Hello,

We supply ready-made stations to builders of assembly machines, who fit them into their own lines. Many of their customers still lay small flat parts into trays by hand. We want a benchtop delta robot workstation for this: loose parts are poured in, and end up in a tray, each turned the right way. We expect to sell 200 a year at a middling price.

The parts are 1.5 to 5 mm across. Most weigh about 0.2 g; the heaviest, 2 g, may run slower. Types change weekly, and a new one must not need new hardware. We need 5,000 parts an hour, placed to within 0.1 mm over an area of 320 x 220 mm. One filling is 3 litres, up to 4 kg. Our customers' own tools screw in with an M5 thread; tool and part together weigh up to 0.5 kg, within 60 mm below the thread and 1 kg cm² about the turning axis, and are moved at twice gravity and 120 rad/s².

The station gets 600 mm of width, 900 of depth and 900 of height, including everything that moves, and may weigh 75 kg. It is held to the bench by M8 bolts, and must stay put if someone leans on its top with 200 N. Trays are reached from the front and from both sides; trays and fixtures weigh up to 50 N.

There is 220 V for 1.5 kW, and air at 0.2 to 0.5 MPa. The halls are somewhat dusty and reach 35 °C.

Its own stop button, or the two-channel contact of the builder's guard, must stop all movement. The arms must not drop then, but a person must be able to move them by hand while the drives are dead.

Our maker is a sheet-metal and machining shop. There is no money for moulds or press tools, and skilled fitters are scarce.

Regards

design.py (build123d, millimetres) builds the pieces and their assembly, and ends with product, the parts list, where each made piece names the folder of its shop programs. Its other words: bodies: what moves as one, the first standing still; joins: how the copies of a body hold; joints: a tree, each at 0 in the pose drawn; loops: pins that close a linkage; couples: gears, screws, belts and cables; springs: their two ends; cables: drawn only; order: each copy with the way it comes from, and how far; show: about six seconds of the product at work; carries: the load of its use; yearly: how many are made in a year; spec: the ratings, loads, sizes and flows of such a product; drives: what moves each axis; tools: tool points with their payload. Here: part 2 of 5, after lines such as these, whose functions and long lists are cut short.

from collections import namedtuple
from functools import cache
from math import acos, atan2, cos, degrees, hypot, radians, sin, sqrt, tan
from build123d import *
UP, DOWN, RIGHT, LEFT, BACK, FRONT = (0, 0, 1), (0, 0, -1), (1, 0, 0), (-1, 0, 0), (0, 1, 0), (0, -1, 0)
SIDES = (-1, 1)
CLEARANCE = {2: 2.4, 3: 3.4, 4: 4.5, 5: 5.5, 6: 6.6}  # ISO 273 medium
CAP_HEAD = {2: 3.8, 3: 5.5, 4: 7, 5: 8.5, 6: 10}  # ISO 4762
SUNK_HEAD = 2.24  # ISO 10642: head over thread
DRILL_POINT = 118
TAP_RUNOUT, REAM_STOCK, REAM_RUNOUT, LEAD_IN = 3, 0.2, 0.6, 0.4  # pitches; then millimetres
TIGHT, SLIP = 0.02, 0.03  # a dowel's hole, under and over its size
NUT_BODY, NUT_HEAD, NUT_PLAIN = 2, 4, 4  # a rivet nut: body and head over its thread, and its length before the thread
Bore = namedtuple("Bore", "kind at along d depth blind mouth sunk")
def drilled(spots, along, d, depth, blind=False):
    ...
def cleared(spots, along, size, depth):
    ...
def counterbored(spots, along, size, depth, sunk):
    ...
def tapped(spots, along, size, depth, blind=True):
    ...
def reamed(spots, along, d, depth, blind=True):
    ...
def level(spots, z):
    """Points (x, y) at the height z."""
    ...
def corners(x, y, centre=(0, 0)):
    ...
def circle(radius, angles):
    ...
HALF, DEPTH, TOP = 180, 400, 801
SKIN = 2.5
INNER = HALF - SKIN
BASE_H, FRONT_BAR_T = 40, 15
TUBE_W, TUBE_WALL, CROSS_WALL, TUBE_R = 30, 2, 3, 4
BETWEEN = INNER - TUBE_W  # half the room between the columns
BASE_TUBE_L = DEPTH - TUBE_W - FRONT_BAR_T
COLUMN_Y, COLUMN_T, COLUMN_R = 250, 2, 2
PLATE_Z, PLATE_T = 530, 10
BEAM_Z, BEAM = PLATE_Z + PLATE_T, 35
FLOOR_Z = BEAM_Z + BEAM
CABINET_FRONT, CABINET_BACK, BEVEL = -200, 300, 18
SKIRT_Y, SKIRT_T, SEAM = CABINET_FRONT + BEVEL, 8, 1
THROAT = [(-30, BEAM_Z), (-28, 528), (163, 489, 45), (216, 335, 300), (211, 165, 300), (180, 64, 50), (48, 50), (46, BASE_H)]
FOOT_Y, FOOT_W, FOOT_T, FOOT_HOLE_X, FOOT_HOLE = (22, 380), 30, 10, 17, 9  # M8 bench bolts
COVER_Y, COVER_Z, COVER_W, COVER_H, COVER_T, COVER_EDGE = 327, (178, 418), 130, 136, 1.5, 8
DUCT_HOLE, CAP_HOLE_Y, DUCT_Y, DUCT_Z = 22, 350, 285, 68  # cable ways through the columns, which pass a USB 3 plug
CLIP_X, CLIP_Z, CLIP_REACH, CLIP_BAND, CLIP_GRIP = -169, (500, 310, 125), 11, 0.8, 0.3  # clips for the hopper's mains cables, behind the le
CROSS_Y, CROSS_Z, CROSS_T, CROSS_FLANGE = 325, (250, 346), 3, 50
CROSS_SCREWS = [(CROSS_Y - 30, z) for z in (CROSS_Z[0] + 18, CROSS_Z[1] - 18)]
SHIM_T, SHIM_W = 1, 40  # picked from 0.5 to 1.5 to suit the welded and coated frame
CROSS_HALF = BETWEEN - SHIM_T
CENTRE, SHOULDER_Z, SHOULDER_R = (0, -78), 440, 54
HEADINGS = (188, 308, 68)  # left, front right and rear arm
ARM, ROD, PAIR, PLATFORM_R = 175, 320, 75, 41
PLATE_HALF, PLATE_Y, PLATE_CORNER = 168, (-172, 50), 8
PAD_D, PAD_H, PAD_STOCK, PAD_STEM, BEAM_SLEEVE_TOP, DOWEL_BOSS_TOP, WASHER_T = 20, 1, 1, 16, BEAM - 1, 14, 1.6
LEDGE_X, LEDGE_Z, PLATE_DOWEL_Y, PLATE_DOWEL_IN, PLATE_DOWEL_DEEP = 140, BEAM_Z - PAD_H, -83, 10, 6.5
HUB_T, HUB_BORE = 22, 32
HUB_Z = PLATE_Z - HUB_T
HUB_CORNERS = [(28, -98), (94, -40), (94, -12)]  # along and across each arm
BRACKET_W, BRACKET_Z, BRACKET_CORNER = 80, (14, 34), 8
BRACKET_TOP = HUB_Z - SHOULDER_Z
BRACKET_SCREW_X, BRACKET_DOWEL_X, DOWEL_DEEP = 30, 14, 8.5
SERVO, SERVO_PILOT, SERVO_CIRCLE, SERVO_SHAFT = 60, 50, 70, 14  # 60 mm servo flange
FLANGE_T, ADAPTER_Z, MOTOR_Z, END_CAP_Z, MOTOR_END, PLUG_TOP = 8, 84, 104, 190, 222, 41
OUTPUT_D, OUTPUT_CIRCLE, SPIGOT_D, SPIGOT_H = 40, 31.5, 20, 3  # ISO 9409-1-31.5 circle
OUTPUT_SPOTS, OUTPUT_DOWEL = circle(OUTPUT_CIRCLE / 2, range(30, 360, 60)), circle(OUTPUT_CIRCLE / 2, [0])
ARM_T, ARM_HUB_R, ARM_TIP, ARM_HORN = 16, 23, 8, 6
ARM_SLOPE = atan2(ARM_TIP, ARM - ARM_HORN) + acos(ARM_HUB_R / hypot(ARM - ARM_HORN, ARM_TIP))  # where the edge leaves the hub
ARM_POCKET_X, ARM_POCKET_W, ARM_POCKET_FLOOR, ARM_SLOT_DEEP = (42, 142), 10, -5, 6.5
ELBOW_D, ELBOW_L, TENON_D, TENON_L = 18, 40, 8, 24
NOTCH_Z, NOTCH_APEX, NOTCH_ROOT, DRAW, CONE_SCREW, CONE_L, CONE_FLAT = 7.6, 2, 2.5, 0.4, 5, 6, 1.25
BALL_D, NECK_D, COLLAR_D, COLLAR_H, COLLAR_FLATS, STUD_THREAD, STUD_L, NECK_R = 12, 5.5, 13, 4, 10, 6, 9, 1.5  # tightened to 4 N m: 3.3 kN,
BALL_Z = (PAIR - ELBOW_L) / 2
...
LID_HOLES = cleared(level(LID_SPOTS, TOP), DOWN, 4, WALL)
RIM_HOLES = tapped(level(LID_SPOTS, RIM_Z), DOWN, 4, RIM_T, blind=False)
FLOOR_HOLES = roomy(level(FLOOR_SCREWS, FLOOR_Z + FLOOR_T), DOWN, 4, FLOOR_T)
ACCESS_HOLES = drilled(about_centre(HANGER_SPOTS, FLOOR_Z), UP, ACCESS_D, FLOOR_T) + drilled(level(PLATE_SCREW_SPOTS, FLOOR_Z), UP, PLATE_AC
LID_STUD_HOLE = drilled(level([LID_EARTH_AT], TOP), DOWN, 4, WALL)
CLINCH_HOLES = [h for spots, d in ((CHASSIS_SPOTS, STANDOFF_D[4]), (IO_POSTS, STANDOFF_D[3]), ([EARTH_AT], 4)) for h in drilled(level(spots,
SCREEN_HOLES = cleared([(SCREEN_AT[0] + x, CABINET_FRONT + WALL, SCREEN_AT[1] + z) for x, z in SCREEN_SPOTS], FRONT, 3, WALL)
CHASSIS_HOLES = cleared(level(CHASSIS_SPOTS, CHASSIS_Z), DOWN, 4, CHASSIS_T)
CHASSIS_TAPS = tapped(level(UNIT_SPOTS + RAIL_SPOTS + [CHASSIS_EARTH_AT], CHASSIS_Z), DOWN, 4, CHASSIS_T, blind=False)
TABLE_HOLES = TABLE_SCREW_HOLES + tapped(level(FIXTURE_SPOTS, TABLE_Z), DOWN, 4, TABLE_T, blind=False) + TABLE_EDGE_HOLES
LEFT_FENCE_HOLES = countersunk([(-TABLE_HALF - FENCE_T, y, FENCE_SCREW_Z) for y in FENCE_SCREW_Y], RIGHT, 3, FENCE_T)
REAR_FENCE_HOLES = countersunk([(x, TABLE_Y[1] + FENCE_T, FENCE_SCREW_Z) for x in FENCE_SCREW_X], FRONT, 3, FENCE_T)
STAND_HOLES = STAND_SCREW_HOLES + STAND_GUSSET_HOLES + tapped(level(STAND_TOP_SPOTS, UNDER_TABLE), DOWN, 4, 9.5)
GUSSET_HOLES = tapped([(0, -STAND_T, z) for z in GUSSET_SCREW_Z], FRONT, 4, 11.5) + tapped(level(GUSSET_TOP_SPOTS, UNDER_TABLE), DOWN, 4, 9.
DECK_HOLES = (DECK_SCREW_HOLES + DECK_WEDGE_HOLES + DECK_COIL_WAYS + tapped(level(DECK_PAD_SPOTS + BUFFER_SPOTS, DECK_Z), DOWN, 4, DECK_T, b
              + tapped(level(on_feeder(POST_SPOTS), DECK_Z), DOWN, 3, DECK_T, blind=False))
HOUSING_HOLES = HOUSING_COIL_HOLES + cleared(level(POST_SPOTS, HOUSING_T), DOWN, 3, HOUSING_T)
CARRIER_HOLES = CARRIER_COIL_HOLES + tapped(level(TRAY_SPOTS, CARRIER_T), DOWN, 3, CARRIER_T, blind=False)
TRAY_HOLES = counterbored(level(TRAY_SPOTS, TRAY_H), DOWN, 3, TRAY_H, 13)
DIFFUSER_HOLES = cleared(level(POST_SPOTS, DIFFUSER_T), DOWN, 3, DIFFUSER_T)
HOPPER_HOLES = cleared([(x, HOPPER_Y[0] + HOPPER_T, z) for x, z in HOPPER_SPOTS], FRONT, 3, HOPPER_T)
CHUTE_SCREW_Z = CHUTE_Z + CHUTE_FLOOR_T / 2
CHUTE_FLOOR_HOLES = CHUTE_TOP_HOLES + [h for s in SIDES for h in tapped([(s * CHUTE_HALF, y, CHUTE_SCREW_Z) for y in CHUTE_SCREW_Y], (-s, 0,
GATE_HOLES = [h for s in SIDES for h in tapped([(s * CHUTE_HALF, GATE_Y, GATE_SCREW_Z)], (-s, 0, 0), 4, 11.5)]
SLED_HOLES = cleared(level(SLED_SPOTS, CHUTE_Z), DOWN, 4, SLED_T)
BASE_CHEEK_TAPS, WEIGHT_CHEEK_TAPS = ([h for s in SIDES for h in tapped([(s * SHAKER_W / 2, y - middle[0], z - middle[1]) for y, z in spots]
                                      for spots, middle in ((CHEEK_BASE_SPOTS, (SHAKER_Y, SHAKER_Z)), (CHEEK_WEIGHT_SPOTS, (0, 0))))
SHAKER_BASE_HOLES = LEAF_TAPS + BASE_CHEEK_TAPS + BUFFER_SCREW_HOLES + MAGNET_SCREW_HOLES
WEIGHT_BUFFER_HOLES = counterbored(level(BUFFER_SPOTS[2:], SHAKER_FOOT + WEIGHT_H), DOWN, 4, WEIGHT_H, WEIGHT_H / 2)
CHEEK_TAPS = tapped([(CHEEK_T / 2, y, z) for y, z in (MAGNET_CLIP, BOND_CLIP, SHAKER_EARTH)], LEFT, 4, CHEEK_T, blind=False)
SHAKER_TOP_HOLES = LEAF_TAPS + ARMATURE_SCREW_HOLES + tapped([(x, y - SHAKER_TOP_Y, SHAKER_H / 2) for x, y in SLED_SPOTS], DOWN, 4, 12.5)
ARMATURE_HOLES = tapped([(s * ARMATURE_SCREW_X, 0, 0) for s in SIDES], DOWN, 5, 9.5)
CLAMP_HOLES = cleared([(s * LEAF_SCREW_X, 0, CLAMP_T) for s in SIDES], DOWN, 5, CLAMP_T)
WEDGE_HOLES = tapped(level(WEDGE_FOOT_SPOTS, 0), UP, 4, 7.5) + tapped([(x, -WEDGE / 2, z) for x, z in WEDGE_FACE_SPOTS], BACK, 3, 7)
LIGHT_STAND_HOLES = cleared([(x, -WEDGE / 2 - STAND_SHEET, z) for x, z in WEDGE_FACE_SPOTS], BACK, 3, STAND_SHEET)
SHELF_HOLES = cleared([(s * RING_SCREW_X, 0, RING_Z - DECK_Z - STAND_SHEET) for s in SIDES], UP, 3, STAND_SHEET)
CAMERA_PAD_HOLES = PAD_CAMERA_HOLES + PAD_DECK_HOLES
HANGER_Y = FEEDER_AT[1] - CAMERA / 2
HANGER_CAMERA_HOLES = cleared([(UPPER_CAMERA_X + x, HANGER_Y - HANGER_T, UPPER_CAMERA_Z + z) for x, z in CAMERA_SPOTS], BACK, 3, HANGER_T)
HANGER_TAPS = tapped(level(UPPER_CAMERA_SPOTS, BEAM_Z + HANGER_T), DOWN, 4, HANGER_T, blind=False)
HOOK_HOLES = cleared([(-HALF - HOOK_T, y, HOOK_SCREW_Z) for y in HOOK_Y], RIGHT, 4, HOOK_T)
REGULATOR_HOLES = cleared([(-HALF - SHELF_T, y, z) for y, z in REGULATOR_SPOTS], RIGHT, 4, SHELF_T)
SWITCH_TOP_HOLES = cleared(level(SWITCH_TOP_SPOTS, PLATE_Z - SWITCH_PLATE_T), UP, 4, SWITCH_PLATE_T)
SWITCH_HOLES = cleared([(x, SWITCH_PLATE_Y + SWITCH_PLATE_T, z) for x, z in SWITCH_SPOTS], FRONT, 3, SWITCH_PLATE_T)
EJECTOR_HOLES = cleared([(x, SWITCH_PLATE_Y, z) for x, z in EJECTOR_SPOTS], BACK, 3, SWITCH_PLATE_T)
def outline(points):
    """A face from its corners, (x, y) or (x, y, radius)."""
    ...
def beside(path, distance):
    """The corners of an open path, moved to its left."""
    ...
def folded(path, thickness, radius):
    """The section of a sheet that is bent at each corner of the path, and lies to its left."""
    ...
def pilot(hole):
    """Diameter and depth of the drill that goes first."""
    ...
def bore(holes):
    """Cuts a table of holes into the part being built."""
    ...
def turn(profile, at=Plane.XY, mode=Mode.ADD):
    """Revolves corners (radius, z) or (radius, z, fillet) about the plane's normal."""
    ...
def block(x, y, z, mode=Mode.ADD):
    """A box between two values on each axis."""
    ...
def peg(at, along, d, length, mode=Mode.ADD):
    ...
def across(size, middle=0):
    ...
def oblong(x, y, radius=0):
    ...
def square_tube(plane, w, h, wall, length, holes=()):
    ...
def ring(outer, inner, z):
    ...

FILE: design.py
# ================================================================ frame: one weldment, powder-coated
def side_plate(x, holes):
    with BuildPart() as part:
        with BuildSketch(Plane.YZ.offset(x)):
            add(outline([(FRONT_BAR_T, 0), (DEPTH, 0), (DEPTH, PLATE_Z), (CABINET_BACK, PLATE_Z, 2), (CABINET_BACK, FLOOR_Z - SEAM), (SKIRT_Y, FLOOR_Z - SEAM), (SKIRT_Y, BEAM_Z), *THROAT, (FRONT_BAR_T, BASE_H)]))
            with Locations(*SKIRT_HOLES):
                Circle(TAG_HOLE / 2, mode=Mode.SUBTRACT)
        extrude(amount=SKIN)
        if holes:
            bore(holes)
    return part.part


def make_left_side_plate():
    return side_plate(-HALF, SIDE_PLATE_HOLES + SIDE_PLATE_WAYS)


def make_right_side_plate():
    return side_plate(INNER, ())


def column(side, holes):
    path = [(side * INNER, COLUMN_Y), (side * BETWEEN, COLUMN_Y), (side * BETWEEN, DEPTH), (side * INNER, DEPTH)]
    with BuildPart() as part:
        with BuildSketch(Plane.XY.offset(BASE_H)):
            add(folded(path[::-side], COLUMN_T, COLUMN_R))
        extrude(amount=BEAM_Z - BASE_H)
        with BuildSketch(Plane.YZ):
            add(oblong((CABINET_BACK, DEPTH), (PLATE_Z - COLUMN_T, BEAM_Z)))
        extrude(amount=side * INNER, mode=Mode.SUBTRACT)
        with BuildSketch(Plane.YZ.offset(side * BETWEEN)):
            with Locations((DUCT_Y, DUCT_Z)):
                Circle(DUCT_HOLE / 2)
            for z in COVER_Z:
                with Locations((COVER_Y, z)):
                    RectangleRounded(COVER_W - 4 * COVER_EDGE, COVER_H - 4 * COVER_EDGE, COVER_EDGE)
        extrude(amount=side * COLUMN_T, mode=Mode.SUBTRACT)
        bore(holes)
    return part.part


def make_left_column():
    return column(-1, LEFT_COLUMN_HOLES)


def make_right_column():
    return column(1, RIGHT_COLUMN_HOLES)


def make_column_cap():
    with BuildPart() as part:
        with BuildSketch():
            Rectangle(TUBE_W, DEPTH - CABINET_BACK)
            Circle(DUCT_HOLE / 2, mode=Mode.SUBTRACT)
        extrude(amount=COLUMN_T)
    return part.part


def make_column_cover():
    with BuildPart() as part:
        with BuildSketch(Plane.YZ):
            RectangleRounded(COVER_W, COVER_H, 4)
        extrude(amount=-COVER_T)
        bore(COVER_HOLES)
    return part.part


def make_front_bar():
    with BuildPart() as part:
        with BuildSketch(Plane.YZ):
            Rectangle(FRONT_BAR_T, BASE_H, align=Align.MIN)
        extrude(amount=HALF, both=True)
        bore(FRONT_BAR_HOLES)
    return part.part


def make_base_tube():
    return square_tube(Plane.ZX, BASE_H, TUBE_W, TUBE_WALL, BASE_TUBE_L)


def make_cross_tube():
    return square_tube(Plane.YZ.offset(-BETWEEN), TUBE_W, BASE_H, CROSS_WALL, 2 * BETWEEN, CROSS_TUBE_HOLES)


def make_rear_tube():
    return square_tube(Plane.YZ.offset(-INNER), TUBE_W, BASE_H, CROSS_WALL, 2 * INNER, REAR_TUBE_HOLES)


def make_top_beam():
    return square_tube(Plane((0, SKIRT_Y, BEAM / 2), x_dir=UP, z_dir=BACK), BEAM, BEAM, TUBE_WALL, CABINET_BACK - BEAM - SKIRT_Y, BEAM_HOLES)


def pad_profile(top):
    """A pad under the top beam, on a stem that stands in the beam up to that height."""
    stem = (PAD_STEM - 0.1) / 2
    return [(0, top), (stem - LEAD_IN, top), (stem, top - LEAD_IN), (stem, 0), (PAD_D / 2, 0), (PAD_D / 2, -PAD_H), (0, -PAD_H)]


def make_beam_sleeve():
    with BuildPart() as part:
        turn(pad_profile(BEAM_SLEEVE_TOP))
        bore(BEAM_SLEEVE_HOLE)
    return part.part


def make_dowel_boss():
    with BuildPart() as part:
        turn(pad_profile(DOWEL_BOSS_TOP))
        bore(DOWEL_BOSS_HOLE)
    return part.part


def make_rear_beam():
    return square_tube(Plane.YZ.offset(-INNER), BEAM, BEAM, TUBE_WALL, 2 * INNER)


def make_skirt_bar():
    with BuildPart() as part:
        with BuildSketch():
            add(outline([(-HALF, 0), (SKIRT_T - HALF, -SKIRT_T), (HALF - SKIRT_T, -SKIRT_T), (HALF, 0)]))
        extrude(amount=BEAM)
    return part.part


def make_foot():
    with BuildPart() as part:
        with BuildSketch():
            add(outline([(0, -FOOT_W / 2), (FOOT_HOLE_X + FOOT_W / 2, -FOOT_W / 2, FOOT_W / 2), (FOOT_HOLE_X + FOOT_W / 2, FOOT_W / 2, FOOT_W / 2), (0, FOOT_W / 2)]))
            with Locations((FOOT_HOLE_X, 0)):
                Circle(FOOT_HOLE / 2, mode=Mode.SUBTRACT)
        extrude(amount=FOOT_T)
    return part.part


def make_cross_plate():
    back, front = CROSS_Y + CROSS_T, CROSS_Y - CROSS_FLANGE
    with BuildPart() as part:
        with BuildSketch(Plane.XY.offset(CROSS_Z[0])):
            add(folded([(CROSS_HALF, front), (CROSS_HALF, back), (-CROSS_HALF, back), (-CROSS_HALF, front)], CROSS_T, CROSS_T))
        extrude(amount=CROSS_Z[1] - CROSS_Z[0])
        bore(CROSS_FLANGE_HOLES + CROSS_PLATE_HOLES)
    return part.part


def make_cross_plate_shim():
    """Slides in from the front, over the loosened screws."""
    with BuildPart() as part:
        with BuildSketch(Plane.YZ):
            add(oblong(across(SHIM_W, CROSS_SCREWS[0][0]), CROSS_Z))
            with Locations(*[(y + SHIM_W / 2, z) for y, z in CROSS_SCREWS]):
                SlotCenterToCenter(SHIM_W, 5, mode=Mode.SUBTRACT)
        extrude(amount=SHIM_T / 2, both=True)
    return part.part


# ================================================================ delta
def make_robot_plate():
    front, back = PLATE_Y
    with BuildPart() as part:
        with BuildSketch(Plane.XY.offset(PLATE_Z)) as plan:
            add(oblong(across(2 * PLATE_HALF), (front, back)))
            chamfer(plan.vertices(), PLATE_CORNER)
            with Locations(CENTRE):
                Circle(HUB_BORE / 2, mode=Mode.SUBTRACT)
        extrude(amount=PLATE_T)
        for s in SIDES:  # ledges, so that only the pads bear
            block((s * LEDGE_X, s * PLATE_HALF), PLATE_Y, (LEDGE_Z, BEAM_Z), Mode.SUBTRACT)
        with BuildSketch(Plane.XY.offset(LEDGE_Z)):
            add(dowel_slot(PLATE_DOWELS[1], 5, 0))
        extrude(amount=-PLATE_DOWEL_DEEP, mode=Mode.SUBTRACT)
        bore(ROBOT_PLATE_HOLES + ROBOT_PLATE_WAYS)
    return part.part


def hub_outline():
    return outline([(x, y, 4) for x, y, _ in about_centre(HUB_CORNERS, 0)])


def dowel_slot(at, d, angle):
    """A slot that clocks a part on a dowel, and is free along its length."""
    return Pos(*at[:2]) * Rot(0, 0, angle) * oblong(across(d + 2), across(d + SLIP), (d + SLIP) / 2)


def hub_slots():
    return [dowel_slot(at, 5, heading) for at, heading in zip(about_centre(DOWEL_SPOTS[1:], 0), HEADINGS)]


def hub_top_slot():
    (x0, y0, _), (x1, y1, _) = HUB_DOWELS
    return dowel_slot((x1, y1), 5, degrees(atan2(y1 - y0, x1 - x0)))


def make_hub():
    with BuildPart() as part:
        with BuildSketch(Plane.XY.offset(HUB_Z)):
            add(hub_outline())
            with Locations(CENTRE):
                Circle(HUB_BORE / 2, mode=Mode.SUBTRACT)
        extrude(amount=HUB_T)
        with BuildSketch(Plane.XY.offset(HUB_Z)):
            add(hub_slots())
        extrude(amount=DOWEL_DEEP, mode=Mode.SUBTRACT)
        with BuildSketch(Plane.XY.offset(PLATE_Z)):
            add(hub_top_slot())
        extrude(amount=-DOWEL_DEEP, mode=Mode.SUBTRACT)
        bore(HUB_HOLES)
    return part.part


def bracket_outline():
    w, c = BRACKET_W / 2, BRACKET_CORNER
    return outline([(-w, BRACKET_TOP), (-w, c - w), (c - w, -w), (w - c, -w), (w, c - w), (w, BRACKET_TOP)])


def make_drive_bracket():
    with BuildPart() as part:
        with BuildSketch(Plane.XY.offset(BRACKET_Z[0])):
            add(bracket_outline())
            Circle(SERVO_PILOT / 2, mode=Mode.SUBTRACT)  # H7, for the reducer's pilot
        extrude(amount=BRACKET_Z[1] - BRACKET_Z[0])
        chamfer(part.edges().filter_by(GeomType.CIRCLE).sort_by(Axis.Z)[-1], LEAD_IN)
        bore(BRACKET_HOLES)
    return part.part


def arm_outline():
    horn = ARM - ARM_HORN
    flank, saddle = (ARM_HUB_R * cos(ARM_SLOPE), ARM_HUB_R * sin(ARM_SLOPE)), (horn, sqrt(ELBOW_D**2 / 4 - ARM_HORN**2))
    with BuildSketch() as sketch:
        with BuildLine():
            Polyline(flank, (horn, ARM_TIP), saddle)
            ThreePointArc(saddle, (ARM - ELBOW_D / 2, 0), (saddle[0], -saddle[1]))
            Polyline((saddle[0], -saddle[1]), (horn, -ARM_TIP), (flank[0], -flank[1]))
            ThreePointArc((flank[0], -flank[1]), (-ARM_HUB_R, 0), flank)
        make_face()
    return sketch.face()


def arm_pocket():  # lightens the arm
    return Plane.XZ.offset(-ARM_POCKET_FLOOR) * oblong(ARM_POCKET_X, across(ARM_POCKET_W), ARM_POCKET_W / 2)


def make_upper_arm():
    profile = arm_outline()
    with BuildPart() as part:
        with BuildSketch():
            add(profile)
        extrude(amount=ARM_T / 2, both=True)
        turn([(0, ARM_T / 2), (SPIGOT_D / 2 + LEAD_IN, ARM_T / 2), (SPIGOT_D / 2, ARM_T / 2 - LEAD_IN), (SPIGOT_D / 2, -ARM_T / 2), (0, -ARM_T / 2)], mode=Mode.SUBTRACT)
        extrude(arm_pocket(), 2 * ARM_HUB_R, BACK, mode=Mode.SUBTRACT)
        with BuildSketch(Plane.XY.offset(ARM_T / 2)):
            add(dowel_slot(OUTPUT_DOWEL[0], 4, 0))
        extrude(amount=-ARM_SLOT_DEEP, mode=Mode.SUBTRACT)
        bore(ARM_HOLES + TENON_HOLE + TENON_TAP + ARM_CLAMP_TAPS)
    return part.part


def tenon_profile():
    r, end = TENON_D / 2, TENON_L / 2
    notches = [(radius, s * NOTCH_Z + k * (radius - NOTCH_APEX)) for s in SIDES for radius, k in ((r, -1), (NOTCH_ROOT, -1), (NOTCH_ROOT, 1), (r, 1))]
    return [(0, -end), (r - LEAD_IN, -end), (r, LEAD_IN - end), *notches, (r, end - LEAD_IN), (r - LEAD_IN, end), (0, end)]


def make_elbow_tenon():
    with BuildPart() as part:
        turn(tenon_profile())
    return part.part


def make_elbow_pin():
    with BuildPart() as part:
        Cylinder(ELBOW_D / 2, ELBOW_L)
        chamfer(part.edges().filter_by(GeomType.CIRCLE), LEAD_IN)
        bore(ELBOW_STUD_HOLES + ELBOW_CROSS_HOLES)
    return part.part


def stud_profile(ball=BALL_D):
    """Half of the ball stud's section: thread, relief, collar, neck and ball."""
    r, neck, thread, relief = ball / 2, NECK_D / 2, STUD_THREAD / 2, RELIEF_D / 2
    root = Vector(neck + NECK_R, BALL_Z - sqrt((r + NECK_R) ** 2 - (neck + NECK_R) ** 2))
    meet = Vector(0, BALL_Z) + (root - Vector(0, BALL_Z)).normalized() * r
    with BuildSketch() as sketch:
        with BuildLine():
            Polyline((0, BALL_Z + r), (0, -STUD_L), (thread - 0.6, -STUD_L), (thread, 0.6 - STUD_L), (thread, -RELIEF_W), (relief + RELIEF_R, -RELIEF_W))
            RadiusArc((relief + RELIEF_R, -RELIEF_W), (relief, RELIEF_R - RELIEF_W), RELIEF_R)
            Line((relief, RELIEF_R - RELIEF_W), (relief, -RELIEF_R))
            RadiusArc((relief, -RELIEF_R), (relief + RELIEF_R, 0), RELIEF_R)
            Polyline((relief + RELIEF_R, 0), (COLLAR_D / 2, 0), (COLLAR_D / 2, COLLAR_H), (neck + NECK_R, COLLAR_H))
            RadiusArc((neck + NECK_R, COLLAR_H), (neck, COLLAR_H + NECK_R), NECK_R)
            Line((neck, COLLAR_H + NECK_R), (neck, root.Y))
            RadiusArc((neck, root.Y), meet, NECK_R)
            ThreePointArc(meet, (r, BALL_Z), (0, BALL_Z + r))
        make_face()
    return sketch.face()


def make_ball_stud():
    profile = stud_profile()
    with BuildPart() as part:
        with BuildSketch(Plane.XZ):
            add(profile)
        revolve(axis=Axis.Z)
        for s in SIDES:  # spanner flats
            block((s * COLLAR_FLATS / 2, s * COLLAR_D), across(COLLAR_D), (0, COLLAR_H), Mode.SUBTRACT)
    return part.part


def rod_end_profile():
    r, sleeve = CUP_D / 2, SLEEVE_D / 2
    with BuildSketch() as sketch:
        with BuildLine():
            ThreePointArc((0, -r), (r, 0), (sleeve, sqrt(r**2 - sleeve**2)))
            Polyline((sleeve, sqrt(r**2 - sleeve**2)), (sleeve, SLEEVE_L), (0, SLEEVE_L), (0, -r))
        make_face()
    return sketch.face()


def ramp_outline():
    """What is cut off the cup's open side, so that it swings clear of the stud."""
    rise = (SLEEVE_D / 2 - CUP_LIP) / (RAMP_Z[1] - RAMP_Z[0])
    return outline([(CUP_LIP, -CUP_D), (CUP_D, -CUP_D), (CUP_D, RAMP_Z[0] + (CUP_D - CUP_LIP) / rise), (CUP_LIP, RAMP_Z[0], RAMP_R)])


ROD_SOCKET = drilled([(0, 0, SLEEVE_L)], DOWN, ROD_D + BOND_LINE, SLEEVE_L - ROD_SEAT)
LINER_SEAT = reamed([(CUP_LIP, 0, 0)], LEFT, LINER_D, CUP_LIP + LINER_DEEP - REAM_RUNOUT)


def make_rod_end():
    profile, ramp = rod_end_profile(), ramp_outline()
    with BuildPart() as part:
        with BuildSketch(Plane.XZ):
            add(profile)
        revolve(axis=Axis.Z, revolution_arc=360)
        with BuildSketch(Plane.XZ):
            add(ramp)
        extrude(amount=CUP_D, both=True, mode=Mode.SUBTRACT)
        bore(ROD_SOCKET + LINER_SEAT + PIN_HOLE)
    return part.part

def liner_profile():
    r, socket = (LINER_D + LINER_PRESS) / 2, BALL_D / 2 + BALL_PLAY
    cone = lambda radius: -LINER_DEEP - (pilot(*LINER_SEAT)[0] / 2 - radius) / tan(radians(DRILL_POINT / 2))
    vent = (LINER_VENT / 2, -sqrt(socket**2 - LINER_VENT**2 / 4))
    lip = (socket, 0)  # open from the ball's widest circle on: the link springs seat it, and a hand lifts it off
    with BuildSketch() as sketch:
        with BuildLine():
            Polyline(vent, (vent[0], cone(LINER_TIP / 2)), (LINER_TIP / 2, cone(LINER_TIP / 2)), (r - LEAD_IN, cone(r - LEAD_IN)), (r, REAM_RUNOUT + LEAD_IN / 2 - LINER_DEEP), (r, CUP_LIP), (LINER_MOUTH / 2, CUP_LIP), lip)
            RadiusArc(lip, vent, socket)
        make_face()
    return sketch.face()


def make_liner():
    profile = liner_profile()
    with BuildPart() as part:
        with BuildSketch(Plane.XZ):
            add(profile)
        revolve(axis=Axis.Z)
    return part.part


def pin_profile():
    """From one end of the spring pin to the other: journal, shoulder and the middle that is pressed in."""
    r, journal, end = (PIN_D + PIN_PRESS) / 2, JOURNAL_D / 2, PIN_L / 2
    half = [(0, end), (journal - LEAD_IN, end), (journal, end - LEAD_IN), (journal, JOURNAL_Y), (r - LEAD_IN, JOURNAL_Y), (r, JOURNAL_Y - LEAD_IN)]
    return half + [(x, -z) for x, z in half[::-1]]


def make_spring_pin():
    with BuildPart() as part:
        turn(pin_profile())
    return part.part


def make_spool():
    with BuildPart() as part:
        Cylinder(SPOOL_D / 2, SPOOL_W)
        turn([(GROOVE_D / 2, -GROOVE_W / 2), (SPOOL_D, -GROOVE_W / 2), (SPOOL_D, GROOVE_W / 2), (GROOVE_D / 2, GROOVE_W / 2)], mode=Mode.SUBTRACT)
        bore(SPOOL_HOLE)
    return part.part


def make_stirrup():
    """A wire V with an open hook at each end. The pin lies along y, and the spring pulls along x."""
    knee = STIRRUP_LEG + STIRRUP_R * tan(radians(22.5))
    with BuildPart() as part:
        with BuildLine() as path:
            FilletPolyline((0, GROOVE_Y, HOOK_R), (knee, GROOVE_Y, HOOK_R), (knee + GROOVE_Y, 0, HOOK_R), (knee, -GROOVE_Y, HOOK_R), (0, -GROOVE_Y, HOOK_R), radius=STIRRUP_R)
            for y in (GROOVE_Y, -GROOVE_Y):
                hook = ThreePointArc(*[(x, y, z) for x, z in circle(HOOK_R, (90, 90 + HOOK_WRAP / 2, 90 + HOOK_WRAP))])
                Line(hook @ 1, hook @ 1 + (hook % 1) * HOOK_TAIL)
        with BuildSketch(Plane(path.wire() @ 0, z_dir=path.wire() % 0)):
            Circle(WIRE / 2)
        sweep(path=path.wire())
    return part.part


def make_link_spring():
    return ring(SPRING_D, SPRING_D - 2 * SPRING_WIRE, (0, SPRING_L))


def platform_outline(half, reach, inside, outside):
    """Three arms of that half width and reach, with fillets between them and at their ends."""
    arm = [(half / tan(radians(60)), -half, inside), (reach, -half, outside), (reach, half, outside)]
    return outline([(*tuple(Vector(x, y).rotate(Axis.Z, a))[:2], r) for a in HEADINGS for x, y, r in arm])


def platform_pockets():
    return [Rot(0, 0, a) * oblong(PLATFORM_POCKET_X, across(PLATFORM_POCKET_W), 4.5) for a in HEADINGS]


def make_platform():
    reach = PLATFORM_R + LUG / 2
    with BuildPart() as part:
        with BuildSketch():
            add(platform_outline(ELBOW_L / 2, reach, PLATFORM_FILLET, 0))
            Circle(STEPPER_PILOT / 2, mode=Mode.SUBTRACT)
        extrude(amount=LUG / 2, both=True)
        fillet([e for e in part.edges().filter_by(GeomType.LINE) if abs(hypot(e.center().X, e.center().Y) - reach) < 0.01], LUG_R)
        with BuildSketch(Plane.XY.offset(-LUG / 2)):
            add(platform_pockets())
        extrude(amount=LUG - PLATFORM_WEB, mode=Mode.SUBTRACT)
        bore(LUG_HOLES + PLATFORM_HOLES + LINE_POST_TAPS)
    return part.part


def make_line_clamp():
    """Straddles the arm's edge at y = 0, and presses the lines on it in two grooves along x."""
    (wall, drop), half = LINE_CLAMP_SKIRT, ARM_T / 2 + 0.2
    with BuildPart() as part:
        with BuildSketch(Plane.ZY):
            add(oblong(across(2 * (half + wall)), (-drop, LINE_CLAMP_H), 0.8))
            add(oblong(across(2 * half), (-drop, 0)), mode=Mode.SUBTRACT)
            for d, z in LINES:
                add(outline([(z - d / 2, 0), (z + d / 2, 0), (z + d / 2, d - LINE_GRIP, d / 2), (z - d / 2, d - LINE_GRIP, d / 2)]), mode=Mode.SUBTRACT)
        extrude(amount=LINE_CLAMP_L / 2, both=True)
        bore(LINE_CLAMP_HOLE)
    return part.part


def make_line_post():
    """A fin behind the motor, with x along the filter. The cable is tied to one face in a waist, and the hose to the other through a slot."""
    with BuildPart() as part:
        with BuildSketch(Plane.XY.offset(LUG / 2)):
            add(Rot(0, 0, FILTER_TURN) * oblong(LINE_FOOT_X, across(LINE_FOOT_W), 4))
        extrude(amount=LINE_FOOT_T)
        with BuildSketch(Plane.YZ.offset(LINE_POST_X[0])):
            add(oblong(LINE_POST_Y, (LUG / 2, LINE_POST_TOP)))
            with Locations(*[(y, CABLE_TIE_Z) for y in LINE_POST_Y]):
                Rectangle(2 * TIE_T, TIE_W + 0.5, mode=Mode.SUBTRACT)
            with Locations((sum(LINE_POST_Y) / 2, HOSE_TIE_Z - TIE_T)):
                Rectangle(TIE_W + 1, 2 * TIE_T, mode=Mode.SUBTRACT)
        extrude(amount=LINE_POST_X[1] - LINE_POST_X[0])
        bore(LINE_POST_HOLES)
    return part.part


def holder_profile():
    (low, high), (wide, slim) = HOLDER_Z, (d / 2 for d in HOLDER_D)
    return [(0, high), (slim, high), (slim, HOLDER_STEP + wide - slim), (wide, HOLDER_STEP), (wide, low + LEAD_IN), (wide - LEAD_IN, low), (0, low)]


def make_nozzle_holder():
    with BuildPart() as part:
        turn(holder_profile())
        bore(HOLDER_THREAD + HOLDER_HOLES + HOLDER_BORE)
    return part.part


# ================================================================ cabinet
CABINET_PLAN = [(-HALF, CABINET_BACK), (-HALF, CABINET_FRONT + BEVEL), (BEVEL - HALF, CABINET_FRONT), (HALF - BEVEL, CABINET_FRONT), (HALF, CABINET_FRONT + BEVEL), (HALF, CABINET_BACK)]


def cabinet_outline(inset, radius):
    """The cabinet's plan, that far inside its outer faces."""
    spots = beside(CABINET_PLAN, inset)
    return outline([(x, min(y, CABINET_BACK - inset), radius) for x, y in spots])


def make_cabinet_wall():
    with BuildPart() as part:
        with BuildSketch(Plane.XY.offset(FLOOR_Z)):
            add(folded(CABINET_PLAN, WALL, WALL_R))
        extrude(amount=RIM_Z - FLOOR_Z)
        with BuildSketch(Plane.XZ.offset(-CABINET_FRONT)):
            with Locations(SCREEN_AT):
                RectangleRounded(*SCREEN_CUTOUT, 2)
            with Locations(*[(BUTTON_X, z) for z in BUTTON_Z]):
                Circle(BUTTON_HOLE / 2)
        extrude(amount=-WALL, mode=Mode.SUBTRACT)
        with BuildSketch(Plane.YZ):  # a grille behind each hood
            for k in range(-4, 5):
                with Locations((FAN_AT[0], FAN_AT[1] + k * GRILLE_PITCH)):
                    SlotOverall(round(sqrt(GRILLE_D**2 - (2 * k * GRILLE_PITCH) ** 2)), GRILLE_SLOT)
            with Locations(*[(FAN_AT[0] + y, FAN_AT[1] + z) for y, z in FAN_SPOTS]):
                Circle(CLEARANCE[3] / 2)
        extrude(amount=HALF, both=True, mode=Mode.SUBTRACT)
        bore(SCREEN_HOLES + drilled([(-HALF, y, z) for y, z in TAG_HOLES], RIGHT, TAG_HOLE, WALL) + drilled([(HALF, *RELEASE_AT)], LEFT, BUTTON_HOLE, WALL))
    return part.part


def make_cabinet_back():
    with BuildPart() as part:
        with BuildSketch(Plane.XZ.offset(-CABINET_BACK)):
            add(oblong(across(2 * (HALF - WALL)), (FLOOR_Z, RIM_Z)))
            with Locations(INLET_AT):
                Rectangle(*INLET_CUTOUT, mode=Mode.SUBTRACT)
            with Locations(*SOCKET_AT):
                Circle(SOCKET_HOLE / 2, mode=Mode.SUBTRACT)
            with Locations(*INTAKE_AT):
                Rectangle(INTAKE_CUTOUT, INTAKE_CUTOUT, mode=Mode.SUBTRACT)
            with Locations(GLAND_AT):
                Circle(GLAND / 2 + 0.15, mode=Mode.SUBTRACT)
            with Locations(*BACK_WAYS):
                Circle(DUCT_HOLE / 2, mode=Mode.SUBTRACT)
        extrude(amount=WALL)
    return part.part


def make_cabinet_floor():
    with BuildPart() as part:
        with BuildSketch(Plane.XY.offset(FLOOR_Z)):
            add(cabinet_outline(WALL, WALL_R))
            with Locations(*FLOOR_WAYS):
                Circle(DUCT_HOLE / 2, mode=Mode.SUBTRACT)
            with Locations((FRAME_EARTH_AT[0], FRAME_EARTH_AT[1] + (BOND_WINDOW[1] - BOND_WINDOW[0]) / 2)):
                SlotOverall(*BOND_WINDOW[::-1], rotation=90, mode=Mode.SUBTRACT)
        extrude(amount=FLOOR_T)
        bore(FLOOR_HOLES + ACCESS_HOLES + CLINCH_HOLES)
    return part.part


def make_cabinet_rim():
    with BuildPart() as part:
        with BuildSketch(Plane.XY.offset(RIM_Z)):
            add(cabinet_outline(WALL, WALL_R))
            add(cabinet_outline(WALL + RIM_W, 4), mode=Mode.SUBTRACT)
        extrude(amount=-RIM_T)
        bore(RIM_HOLES)
    return part.part


def make_lid():
    with BuildPart() as part:
        with BuildSketch(Plane.XY.offset(RIM_Z)):
            add(cabinet_outline(0, WALL_R + WALL))
        extrude(amount=WALL)
        bore(LID_HOLES + LID_STUD_HOLE)
    return part.part


def make_vent_hood():
    """Open toward the wall at z = 0, and at the top, the bottom and the rear, which is +x."""
    room = FAN / 2 - HOOD_WALL
    with BuildPart() as part:
        with BuildSketch():
            RectangleRounded(FAN, FAN, 1)
        extrude(amount=HOOD_T)
        with BuildSketch():
            add(oblong((-room, FAN / 2), across(FAN)))
            with Locations(*FAN_SPOTS):
                RectangleRounded(FAN - FAN_HOLES + 1, FAN - FAN_HOLES + 1, 2, mode=Mode.SUBTRACT)
        extrude(amount=HOOD_T - HOOD_WALL, mode=Mode.SUBTRACT)
        bore(drilled(level(FAN_SPOTS, 0), UP, 4, HOOD_T - 1.5))
    return part.part


def make_chassis():
    with BuildPart() as part:
        with BuildSketch(Plane.XY.offset(CHASSIS_Z)):
            add(oblong(across(2 * CHASSIS_HALF), CHASSIS_Y, 4))
        extrude(amount=-CHASSIS_T)
        bore(CHASSIS_HOLES + CHASSIS_TAPS)
    return part.part


def circuit_board(edge, spots):
    with BuildPart() as part:
        with BuildSketch():
            add(outline(edge))
            with Locations(*spots):
                Circle(1.6, mode=Mode.SUBTRACT)
        extrude(amount=BOARD_T)
    return part.part


def mirrored(quarter):
    """A whole outline from the corners (x, y, ...) of its quarter at +x, +y."""
    return [(i * x, j * y, *more) for i, j in ((1, 1), (-1, 1), (-1, -1), (1, -1)) for x, y, *more in quarter[::i * j]]


def round_the_coils(room):
    """The backlight's outline, with a notch that far round each coil's axis."""
    (x, y), (u, v) = (size / 2 for size in LIGHT_BOARD), (at - room for at in COIL_SPOTS[-1])
    return mirrored([(x, v), (u + room / 2, v), (u, v + room / 2), (u, y)])


IO_EDGE, LIGHT_EDGE = mirrored([(IO_BOARD[0] / 2, IO_BOARD[1] / 2)]), round_the_coils(COIL_D / 2 + 1)


def make_output_board():
    return circuit_board(IO_EDGE, IO_SPOTS)


def make_backlight_board():
    return circuit_board(LIGHT_EDGE, POST_SPOTS)


# ================================================================ table
def make_table():
    with BuildPart() as part:
        with BuildSketch(Plane.XY.offset(UNDER_TABLE)):
            add(oblong(across(2 * TABLE_HALF), TABLE_Y))
        extrude(amount=TABLE_T)
        bore(TABLE_HOLES)
    return part.part


def make_left_fence():
    with BuildPart() as part:
        with BuildSketch(Plane.YZ.offset(-TABLE_HALF)):
            add(oblong((TABLE_Y[0], TABLE_Y[1] + FENCE_T), (UNDER_TABLE - 1, UNDER_TABLE - 1 + FENCE_H), 1))
        extrude(amount=-FENCE_T)
        bore(LEFT_FENCE_HOLES)
    return part.part


def make_rear_fence():
    with BuildPart() as part:
        with BuildSketch(Plane.XZ.offset(-TABLE_Y[1])):
            add(oblong(across(2 * TABLE_HALF), (UNDER_TABLE - 1, UNDER_TABLE - 1 + FENCE_H), 1))
        extrude(amount=-FENCE_T)
        bore(REAR_FENCE_HOLES)
    return part.part


def make_table_bracket():
    with BuildPart() as part:
        with BuildSketch(Plane.XZ):
            add(oblong(across(2 * STAND_HALF), (STAND_Z, UNDER_TABLE)))
        extrude(amount=STAND_T)
        bore(STAND_HOLES)
    return part.part


def gusset_outline():
    return outline([(-STAND_T, STAND_Z), (-STAND_T, UNDER_TABLE), (GUSSET_Y, UNDER_TABLE), (GUSSET_Y, UNDER_TABLE - GUSSET_NOSE), (-STAND_T - GUSSET_NOSE, STAND_Z)])


def make_gusset():
    with BuildPart() as part:
        with BuildSketch(Plane.YZ):
            add(gusset_outline())
        extrude(amount=GUSSET_T / 2, both=True)
        bore(GUSSET_HOLES)
    return part.part


# ================================================================ feeder
def make_deck():
    (left, right), (front, back), (tail, end) = DECK_X, DECK_Y, DECK_TAIL
    with BuildPart() as part:
        with BuildSketch(Plane.XY.offset(BASE_H)):
            add(outline([(left, front, 3), (right, front, 3), (right, back, 3), (tail, back, 10), (tail, end, 3), (-tail, end, 3), (-tail, back, 10), (left, back, 3)]))
        extrude(amount=DECK_T)
        bore(DECK_HOLES)
    return part.part


def make_feeder_housing():
    """A tray of sheet: the floor and four walls, with a relief at each corner."""
    x, y, bend = HOUSING[0] / 2, HOUSING[1] / 2, HOUSING_R + HOUSING_T
    with BuildPart() as part:
        for plane, wide, long in ((Plane.XZ, x, y), (Plane.YZ, y, x)):
            with BuildSketch(plane):
                add(folded([(-wide, HOUSING_H), (-wide, 0), (wide, 0), (wide, HOUSING_H)], HOUSING_T, HOUSING_R))
            extrude(amount=long - bend - HOUSING_T, both=True)
        with BuildSketch(Plane.YZ):  # the side walls run on to close the corners
            add(oblong(across(2 * y), (bend + HOUSING_T, HOUSING_H)))
        extrude(amount=x, both=True)
        block(across(2 * (x - HOUSING_T)), across(2 * y), (bend + HOUSING_T, HOUSING_H), Mode.SUBTRACT)
        for s in SIDES:
            block(across(2 * (x - HOUSING_T - 0.5)), (s * y, s * (y - HOUSING_T)), (bend + HOUSING_T, HOUSING_H))
        bore(HOUSING_HOLES + drilled([(HOUSING_WAY[0], y, HOUSING_WAY[1])], FRONT, DUCT_HOLE, HOUSING_T))
    return part.part


def make_tray_carrier():
    x, y = TRAY[0] / 2 - TRAY_RIM - 2, TRAY[1] / 2 - TRAY_RIM
    notch = COIL_SPOTS[-1][0] - 9, COIL_SPOTS[-1][1] - 9
    quarter = [(x, notch[1], 3), (*notch, 6), (notch[0], y, 3)]
    with BuildPart() as part:
        with BuildSketch():
            RectangleRounded(*TRAY, TRAY_CORNER)
            add(outline(mirrored(quarter)), mode=Mode.SUBTRACT)
        extrude(amount=CARRIER_T)
        bore(CARRIER_HOLES)
    return part.part


def tray_pocket():
    return oblong(across(TRAY[0] - 2 * TRAY_RIM), across(TRAY[1] - 2 * TRAY_RIM), TRAY_R)


def make_feeder_tray():
    with BuildPart() as part:
        with BuildSketch():
            RectangleRounded(*TRAY, TRAY_CORNER)
        extrude(amount=TRAY_H)
        with BuildSketch(Plane.XY.offset(TRAY_FLOOR)):
            add(tray_pocket())
        extrude(amount=TRAY_H, mode=Mode.SUBTRACT)
        bore(TRAY_HOLES)
    return part.part


def make_diffuser():
    with BuildPart() as part:
        with BuildSketch():
            add(outline([(*corner, 2) for corner in round_the_coils(COIL_SPRING_D / 2 + 2)]))
        extrude(amount=DIFFUSER_T)
        bore(DIFFUSER_HOLES)
    return part.part


def make_tray_spring():
    return ring(COIL_SPRING_D, COIL_SPRING_D - 2 * SPRING_WIRE, (0, TRAY_SPRING_L))


# ================================================================ hopper and chute
def hopper_end(y, holes):
    with BuildPart() as part:
        with BuildSketch(Plane.XZ.offset(-y)):
            add(outline(HOPPER_WALL + [(-x, z) for x, z in HOPPER_WALL[::-1]]))
        extrude(amount=-HOPPER_T)
        if holes:
            bore(holes)
    return part.part


def make_hopper_front():
    return hopper_end(HOPPER_Y[0], HOPPER_HOLES)


def make_hopper_back():
    return hopper_end(HOPPER_Y[1] - HOPPER_T, ())


def make_hopper_side():
    with BuildPart() as part:
        with BuildSketch(Plane.XZ):
            add(folded(HOPPER_WALL, HOPPER_T, WALL_R))
        extrude(amount=(HOPPER_Y[1] - HOPPER_Y[0]) / 2 - HOPPER_T, both=True)
    return part.part


def make_chute_floor():
    with BuildPart() as part:
        with BuildSketch(Plane.XY.offset(CHUTE_Z)):
            add(oblong(across(2 * CHUTE_HALF), (CHUTE_Y[0], CHUTE_Y[1] - CHUTE_T)))
        extrude(amount=CHUTE_FLOOR_T)
        bore(CHUTE_FLOOR_HOLES)
    return part.part


def make_chute_side():
    with BuildPart() as part:
        with BuildSketch(Plane.YZ):
            add(outline([(CHUTE_Y[0], CHUTE_Z), (CHUTE_Y[1], CHUTE_Z), (CHUTE_Y[1], CHUTE_TOP), *CHUTE_NOSE]))
            with Locations(*[(y, CHUTE_SCREW_Z) for y in CHUTE_SCREW_Y]):
                Circle(CLEARANCE[3] / 2, mode=Mode.SUBTRACT)
            with Locations((GATE_Y, GATE_SCREW_Z)):
                SlotOverall(GATE_SLOT, CLEARANCE[4], rotation=90, mode=Mode.SUBTRACT)
        extrude(amount=CHUTE_T)
    return part.part


def make_chute_back():
    with BuildPart() as part:
        with BuildSketch(Plane.XZ.offset(-CHUTE_Y[1])):
            add(oblong(across(2 * CHUTE_HALF), (CHUTE_Z, CHUTE_TOP)))
        extrude(amount=CHUTE_T)
    return part.part


def make_chute_gate():
    with BuildPart() as part:
        with BuildSketch(Plane.YZ):
            add(oblong(across(GATE_T, GATE_Y), (GATE_Z, GATE_Z + GATE_H)))
        extrude(amount=CHUTE_HALF, both=True)
        bore(GATE_HOLES)
    return part.part


def make_chute_carrier():
    with BuildPart() as part:
        with BuildSketch(Plane.XY.offset(CHUTE_Z)):
            add(oblong(across(SLED[0]), across(SLED[1], SLED_Y), 3))
        extrude(amount=-SLED_T)
        bore(SLED_HOLES)
    return part.part


def shaker_bar(width, holes):
    """A flat bar whose ends lean with the leaf springs."""
    end, high, lean = SHAKER_L / 2, SHAKER_H / 2, SHAKER_H / 2 * tan(radians(LEAN))
    with BuildPart() as part:
        with BuildSketch(Plane.YZ):
            add(outline([(-end - lean, -high), (end - lean, -high), (end + lean, high), (lean - end, high)]))
        extrude(amount=width / 2, both=True)
        bore(holes)
    return part.part


def make_vibrator_base():
    return shaker_bar(SHAKER_W, SHAKER_BASE_HOLES)


def make_vibrator_top():
    return shaker_bar(LEAF_W, SHAKER_TOP_HOLES)


def make_counterweight():
    (low, high), lean = across(WEIGHT_H, WEIGHT_Z), WEIGHT_H / 2 * tan(radians(LEAN))
    with BuildPart() as part:
        with BuildSketch(Plane.YZ):
            add(outline([(WEIGHT_FRONT - lean, low), (WEIGHT_BACK, low), (WEIGHT_BACK, high), (WEIGHT_FRONT + lean, high)]))
        extrude(amount=SHAKER_W / 2, both=True)
        bore(WEIGHT_CHEEK_TAPS + WEIGHT_BUFFER_HOLES)
    return part.part


def make_vibrator_cheek():
    (front, back), toe = CHEEK_Y, SHAKER_FOOT + SHAKER_H
    with BuildPart() as part:
        with BuildSketch(Plane.YZ):
            add(outline([(CHEEK_TOE, SHAKER_FOOT, 3), (back, SHAKER_FOOT, 3), (back, CHEEK_TOP, 3), (front, CHEEK_TOP, 3), (front, toe, 6), (CHEEK_TOE, toe, 3)]))
            with Locations((OUTLET_AT[0] + (OUTLET_L - OUTLET_D / 2) / 2, OUTLET_AT[1])):
                SlotOverall(*CHEEK_WINDOW, mode=Mode.SUBTRACT)
            with Locations(*CHEEK_BASE_SPOTS, *CHEEK_WEIGHT_SPOTS):
                Circle(6 / 2, mode=Mode.SUBTRACT)
        extrude(amount=CHEEK_T / 2, both=True)
        bore(CHEEK_TAPS)
    return part.part


def make_armature():
    with BuildPart() as part:
        with BuildSketch():
            Rectangle(ARMATURE.w, ARMATURE.d)
        extrude(amount=-ARMATURE.h)
        bore(ARMATURE_HOLES)
    return part.part


def make_vibrator_leaf():
    with BuildPart() as part:
        with BuildSketch():
            RectangleRounded(LEAF_W, LEAF_SPAN + 2 * CLAMP_HEEL, 2)
            with Locations(*corners(LEAF_SCREW_X, LEAF_SPAN / 2)):
                Circle(CLEARANCE[5] / 2, mode=Mode.SUBTRACT)
        extrude(amount=LEAF_T)
    return part.part


def make_leaf_clamp():
    with BuildPart() as part:
        with BuildSketch():
            add(oblong(across(LEAF_W), (-CLAMP_TOE, CLAMP_HEEL), 2))
        extrude(amount=CLAMP_T)
        bore(CLAMP_HOLES)
    return part.part


# ================================================================ camera mounts and small brackets
def make_mirror_wedge():
    with BuildPart() as part:
        with BuildSketch(Plane.YZ):
            add(outline([(-WEDGE / 2, 0), (WEDGE / 2, 0), (WEDGE / 2, WEDGE_LOW), (-WEDGE / 2, WEDGE_LOW + WEDGE)]))
        extrude(amount=WEDGE / 2, both=True)
        bore(WEDGE_HOLES)
    return part.part


def make_light_stand():
    front, top = -WEDGE / 2 - STAND_SHEET, RING_Z - DECK_Z
    with BuildPart() as part:
        with BuildSketch(Plane.YZ):
            add(folded([(WEDGE / 2, top), (front, top), (front, 0)], STAND_SHEET, STAND_SHEET))
        extrude(amount=WEDGE / 2 + 1, both=True)
        with BuildSketch(Plane.XY.offset(top)):
            RectangleRounded(SHELF_W - 4, 20, 6)
        extrude(amount=-STAND_SHEET)
        bore(LIGHT_STAND_HOLES + SHELF_HOLES + drilled([(0, 0, top)], DOWN, RING_BORE - 4, STAND_SHEET))
    return part.part


def make_camera_pad():
    with BuildPart() as part:
        with BuildSketch():
            add(oblong(CAMERA_PAD_X, (0, CAMERA_PAD[1])))
        extrude(amount=CAMERA_PAD_T)
        bore(CAMERA_PAD_HOLES)
    return part.part


def make_camera_hanger():
    top = BEAM_Z + HANGER_T
    with BuildPart() as part:
        with BuildSketch(Plane.YZ.offset(UPPER_CAMERA_X)):
            add(folded([(HANGER_Y, UPPER_CAMERA_Z), (HANGER_Y, top), (HANGER_SCREW_Y - HANGER_TOE, top)], HANGER_T, HANGER_T))
        extrude(amount=HANGER_W / 2, both=True)
        bore(HANGER_CAMERA_HOLES + HANGER_TAPS)
    return part.part

def make_hook():
    """Two bent hooks, joined by a bar at their tips."""
    low, knee = HOOK_Z
    front, back = HOOK_Y[0] - HOOK_W / 2, HOOK_Y[1] + HOOK_W / 2
    slope = Plane((-HALF, 0, knee), x_dir=BACK, z_dir=(1, 0, 1))  # y runs up the slope
    with BuildPart() as part:
        with BuildSketch(Plane.XZ.offset(-back)):
            add(folded([(-HALF, low), (-HALF, knee), (-HALF - HOOK_REACH, knee + HOOK_REACH)], HOOK_T, HOOK_T))
        extrude(amount=back - front)
        with BuildSketch(slope):
            add(oblong((front + HOOK_W, back - HOOK_W), (-HOOK_REACH, HOOK_REACH * sqrt(2) - HOOK_W), 3))
        extrude(amount=HOOK_REACH, both=True, mode=Mode.SUBTRACT)
        bore(HOOK_HOLES)
    return part.part


def make_regulator_bracket():
    x, y = REGULATOR_AT
    with BuildPart() as part:
        with BuildSketch(Plane.XZ.offset(-y)):
            add(folded([(x - 21, REGULATOR_Z), (-HALF, REGULATOR_Z), (-HALF, REGULATOR_SPOTS[0][1] + 7)], SHELF_T, SHELF_T))
        extrude(amount=26, both=True)
        with BuildSketch(Plane.XY.offset(REGULATOR_Z)):
            add(oblong((x - 21, x), across(52, y)))
            with Locations(REGULATOR_AT):
                Circle(21, mode=Mode.SUBTRACT)
        extrude(amount=SHELF_T, mode=Mode.SUBTRACT)
        bore(REGULATOR_HOLES + drilled([(x, y, REGULATOR_Z)], UP, REGULATOR_NECK + 0.5, SHELF_T))
    return part.part


def make_switch_bracket():
    back, low = SWITCH_PLATE_Y + SWITCH_PLATE_T, EJECTOR_AT[1] - EJECTOR.h / 2 - 2
    left, right = SWITCH_TOP_SPOTS[0][0] - 7, SWITCH_AT[0] + SWITCH / 2
    with BuildPart() as part:
        with BuildSketch(Plane.YZ.offset(left)):
            add(folded([(SWITCH_TOP_SPOTS[0][1] + 7, PLATE_Z), (SWITCH_PLATE_Y, PLATE_Z), (SWITCH_PLATE_Y, low)], SWITCH_PLATE_T, SWITCH_PLATE_T))
        extrude(amount=right - left)
        with BuildSketch(Plane.XZ.offset(-back)):
            add(oblong((EJECTOR_AT[0] - EJECTOR.w / 2 - 2, right), (low, low + EJECTOR.h + 4)))
        extrude(amount=SWITCH_PLATE_T)
        bore(SWITCH_TOP_HOLES + SWITCH_HOLES + EJECTOR_HOLES + drilled([(x, back, z) for x, z in (SWITCH_AT, EJECTOR_AT)], FRONT, SILENCER_D + 0.5, SWITCH_PLATE_T))
    return part.part


# ================================================================ bought: fasteners
def hex_socket(flats, top, depth):
    add(Solid.extrude(Face(Wire.make_polygon(level(circle(flats / sqrt(3), range(0, 360, 60)), top))), (0, 0, -depth)), mode=Mode.SUBTRACT)


def hexagon(flats, z):
    add(Solid.extrude(Face(Wire.make_polygon(level(circle(flats / sqrt(3), range(0, 360, 60)), z[0]))), (0, 0, z[1] - z[0])))


def shank(size, length):
    return [(0, -length), (size * 0.38, -length), (size / 2, size * 0.12 - length)]


@cache
def cap_screw(size, length):  # ISO 4762
    head = CAP_HEAD[size] / 2
    with BuildPart() as part:
        turn([*shank(size, length), (size / 2, 0), (head, 0), (head, size * 0.9), (head - size * 0.09, size), (0, size)])
        hex_socket({2: 1.5, 3: 2.5, 4: 3, 5: 4, 6: 5}[size], size, size * 0.55)
    return part.part


@cache
def button_screw(size, length):  # ISO 7380
    head, high = size * 0.95, size * 0.55
    with BuildPart() as part:
        turn([*shank(size, length), (size / 2, 0), (head, 0), (head, high * 0.15), (head * 0.8, high * 0.72, size * 0.6), (head * 0.42, high), (0, high)])
        hex_socket({3: 2, 4: 2.5}[size], high, high * 0.6)
    return part.part


@cache
def sunk_screw(size, length):  # ISO 10642
    head = SUNK_HEAD * size / 2
    with BuildPart() as part:
        turn([*shank(size, length), (size / 2, size / 2 - head), (head, 0), (0, 0)])
        hex_socket({3: 2, 4: 2.5}[size], 0, size * 0.37)
    return part.part


@cache
def pan_screw(size, length):  # ISO 7045
    high = size * 0.775
    with BuildPart() as part:
        turn([*shank(size, length), (size / 2, 0), (size, 0), (size, high * 0.45), (size * 0.6, high), (0, high)])
        for x, y in ((size, size / 5), (size / 5, size)):
            block(across(x), across(y), (high * 0.4, high), Mode.SUBTRACT)
    return part.part


def set_screw(size, length):  # ISO 4026
    with BuildPart() as part:
        turn([*shank(size, length), (size / 2, 0), (0, 0)])
        hex_socket(size / 2, 0, size * 0.5)
    return part.part


def make_cone_screw():  # ISO 4027
    r = CONE_SCREW / 2
    with BuildPart() as part:
        turn([(0, -CONE_L), (CONE_FLAT / 2, -CONE_L), (r, r - CONE_FLAT / 2 - CONE_L), (r, 0), (0, 0)])
        hex_socket(r, 0, 2)
    return part.part


def dowel(d, length):  # ISO 2338
    with BuildPart() as part:
        Cylinder(d / 2, length, align=(Align.CENTER, Align.CENTER, Align.MIN))
        chamfer(part.edges().filter_by(GeomType.CIRCLE), d / 10)
    return part.part


def nut(size, flats, height):
    with BuildPart() as part:
        hexagon(flats, (0, height))
        peg((0, 0, 0), UP, size, height, Mode.SUBTRACT)
    return part.part


def rivet_nut(size):  # drawn without the bulge that setting raises behind the wall
    body, head, end = (size + NUT_BODY) / 2, (size + NUT_HEAD) / 2, -NUT_PLAIN - 2 * (size - 1)
    with BuildPart() as part:
        turn([(size / 2 + 0.3, 0), (head, 0), (body, body - head), (body, end), (size / 2, end), (size / 2, -NUT_PLAIN), (size / 2 + 0.3, -NUT_PLAIN)])
    return part.part


def make_earth_stud():
    with BuildPart() as part:
        turn([(0, 0), (2, 0), (2, 11.5), (1.55, 12), (0, 12)])
    return part.part


def make_weld_stud():  # ISO 13918 PT
    with BuildPart() as part:
        turn([(0, 0), (2.75, 0), (2.75, WELD_FLANGE), (2, WELD_FLANGE), (2, 11.5), (1.55, 12), (0, 12)])
    return part.part


def make_toothed_washer():
    with BuildPart() as part:
        with BuildSketch():
            Circle(4)
            Circle(2.15, mode=Mode.SUBTRACT)
            with PolarLocations(4, 9):
                Rectangle(2, 0.8, mode=Mode.SUBTRACT)
        extrude(amount=0.5)
    return part.part


def make_earth_lug():
    with BuildPart() as part:
        peg((0, 0, 0), UP, 8, 0.8)
        block((0, 16), across(4), (0, 0.8))
        block((9, 16), across(4), (0, 4))
        peg((0, 0, 0), UP, 4.3, 0.8, Mode.SUBTRACT)
    return part.part


def cable_tie(loop):
    """A band round a loop of corners (x, y, radius), with its head on the side toward +y."""
    with BuildPart() as part:
        with BuildSketch():
            add(outline([(*p, r + TIE_T) for p, (_, _, r) in zip(beside(loop[-1:] + loop + loop[:1], -TIE_T)[1:], loop)]))
            add(outline(loop), mode=Mode.SUBTRACT)
        extrude(amount=TIE_W / 2, both=True)
        top = max(y for _, y, _ in loop)
        block(across(4), (top + 0.5, top + 3.5), across(4))
    return part.part


def post_tie(width, d):
    """Round that width of the post's fin, whose face is y = 0, and a line on it."""
    x, back = width / 2, LINE_POST_X[0] - LINE_POST_X[1]
    return cable_tie([(-x, back, 0), (x, back, 0), (x, 0, 0), (d / 2, d, 1), (-d / 2, d, 1), (-x, 0, 0)])


def make_rod_tie():
    r = ROD_D / 2
    return cable_tie([(-r, -r, r), (r, -r, r), (r, r + 4.8, 3), (-r, r + 4.8, 3)])


def clip_radius(d):
    return (d - CLIP_GRIP) / 2 + CLIP_BAND


def cable_clip(d):
    """A P-clip that squeezes a cable of that diameter: its screw on z, and the cable along y."""
    with BuildPart() as part:
        with BuildSketch(Plane.XZ):
            add(oblong((-5, CLIP_REACH), (0, 2 * CLIP_BAND)))
            with Locations((CLIP_REACH, clip_radius(d))):
                Circle(clip_radius(d))
                Circle(clip_radius(d) - CLIP_BAND, mode=Mode.SUBTRACT)
        extrude(amount=5, both=True)
        bore(cleared([(0, 0, 0)], UP, 4, 2 * CLIP_BAND))
    return part.part


def make_gland():
    with BuildPart() as part:
        turn([(0, -8), (GLAND / 2, -8), (GLAND / 2, 5.5), (8.35, 5.5), (8.35, 17), (GLAND / 2, GLAND_H), (0, GLAND_H)])
        hexagon(15, (0, 3.5))
        peg((0, 0, -8), UP, 6.5, GLAND_H + 8, Mode.SUBTRACT)
    return part.part


def make_blanking_plug():
    hole, lip = ACCESS_D / 2, ACCESS_D / 2 + 1.5
    with BuildPart() as part:
        turn([(0, -1.5), (hole, -1.5), (hole + 0.7, 0), (hole, 0), (hole, FLOOR_T), (lip, FLOOR_T), (lip, FLOOR_T + 1.5, 0.7), (0, FLOOR_T + 1.5)])
    return part.part


def make_centre_bush():
    """Hangs by its lip on the robot plate, with the hub's underside at z = 0; the lines lie along y."""
    r, top = HUB_BORE / 2 + 0.2, HUB_T + PLATE_T
    with BuildPart() as part:
        turn([(0, 0), (r - 1, 0), (r, 1), (r, top), (r + CENTRE_BUSH_LIP, top), (r + CENTRE_BUSH_LIP, top + CENTRE_BUSH_LIP, 1), (0, top + CENTRE_BUSH_LIP)])
        bore([Bore("drill", (0, y, 0), UP, d - LINE_GRIP, top + CENTRE_BUSH_LIP, False, 2 * d, 0) for d, y in LINES])
    return part.part


def grommet(sheet):
    """For a sheet that lies from z = 0 up."""
    hole, lip, way = DUCT_HOLE / 2, DUCT_HOLE / 2 + 1.5, DUCT_HOLE / 2 - 1.5
    with BuildPart() as part:
        turn([(way, -1.5), (lip, -1.5, 0.7), (lip, 0), (hole, 0), (hole, sheet), (lip, sheet), (lip, sheet + 1.5, 0.7), (way, sheet + 1.5)])
    return part.part


# ================================================================ bought: reducer and servo motor, in the drive's frame
REDUCER_BEARINGS, MOTOR_BEARING_Z = [(34, 41), (48, 55)], [(106, 116), (163, 171)]
SUN_CLAMP, SUN_TAP = counterbored([(10, 13, ADAPTER_Z + 10)], FRONT, 3, 13, 9), tapped([(10, 0, ADAPTER_Z + 10)], FRONT, 3, 12, blind=False)
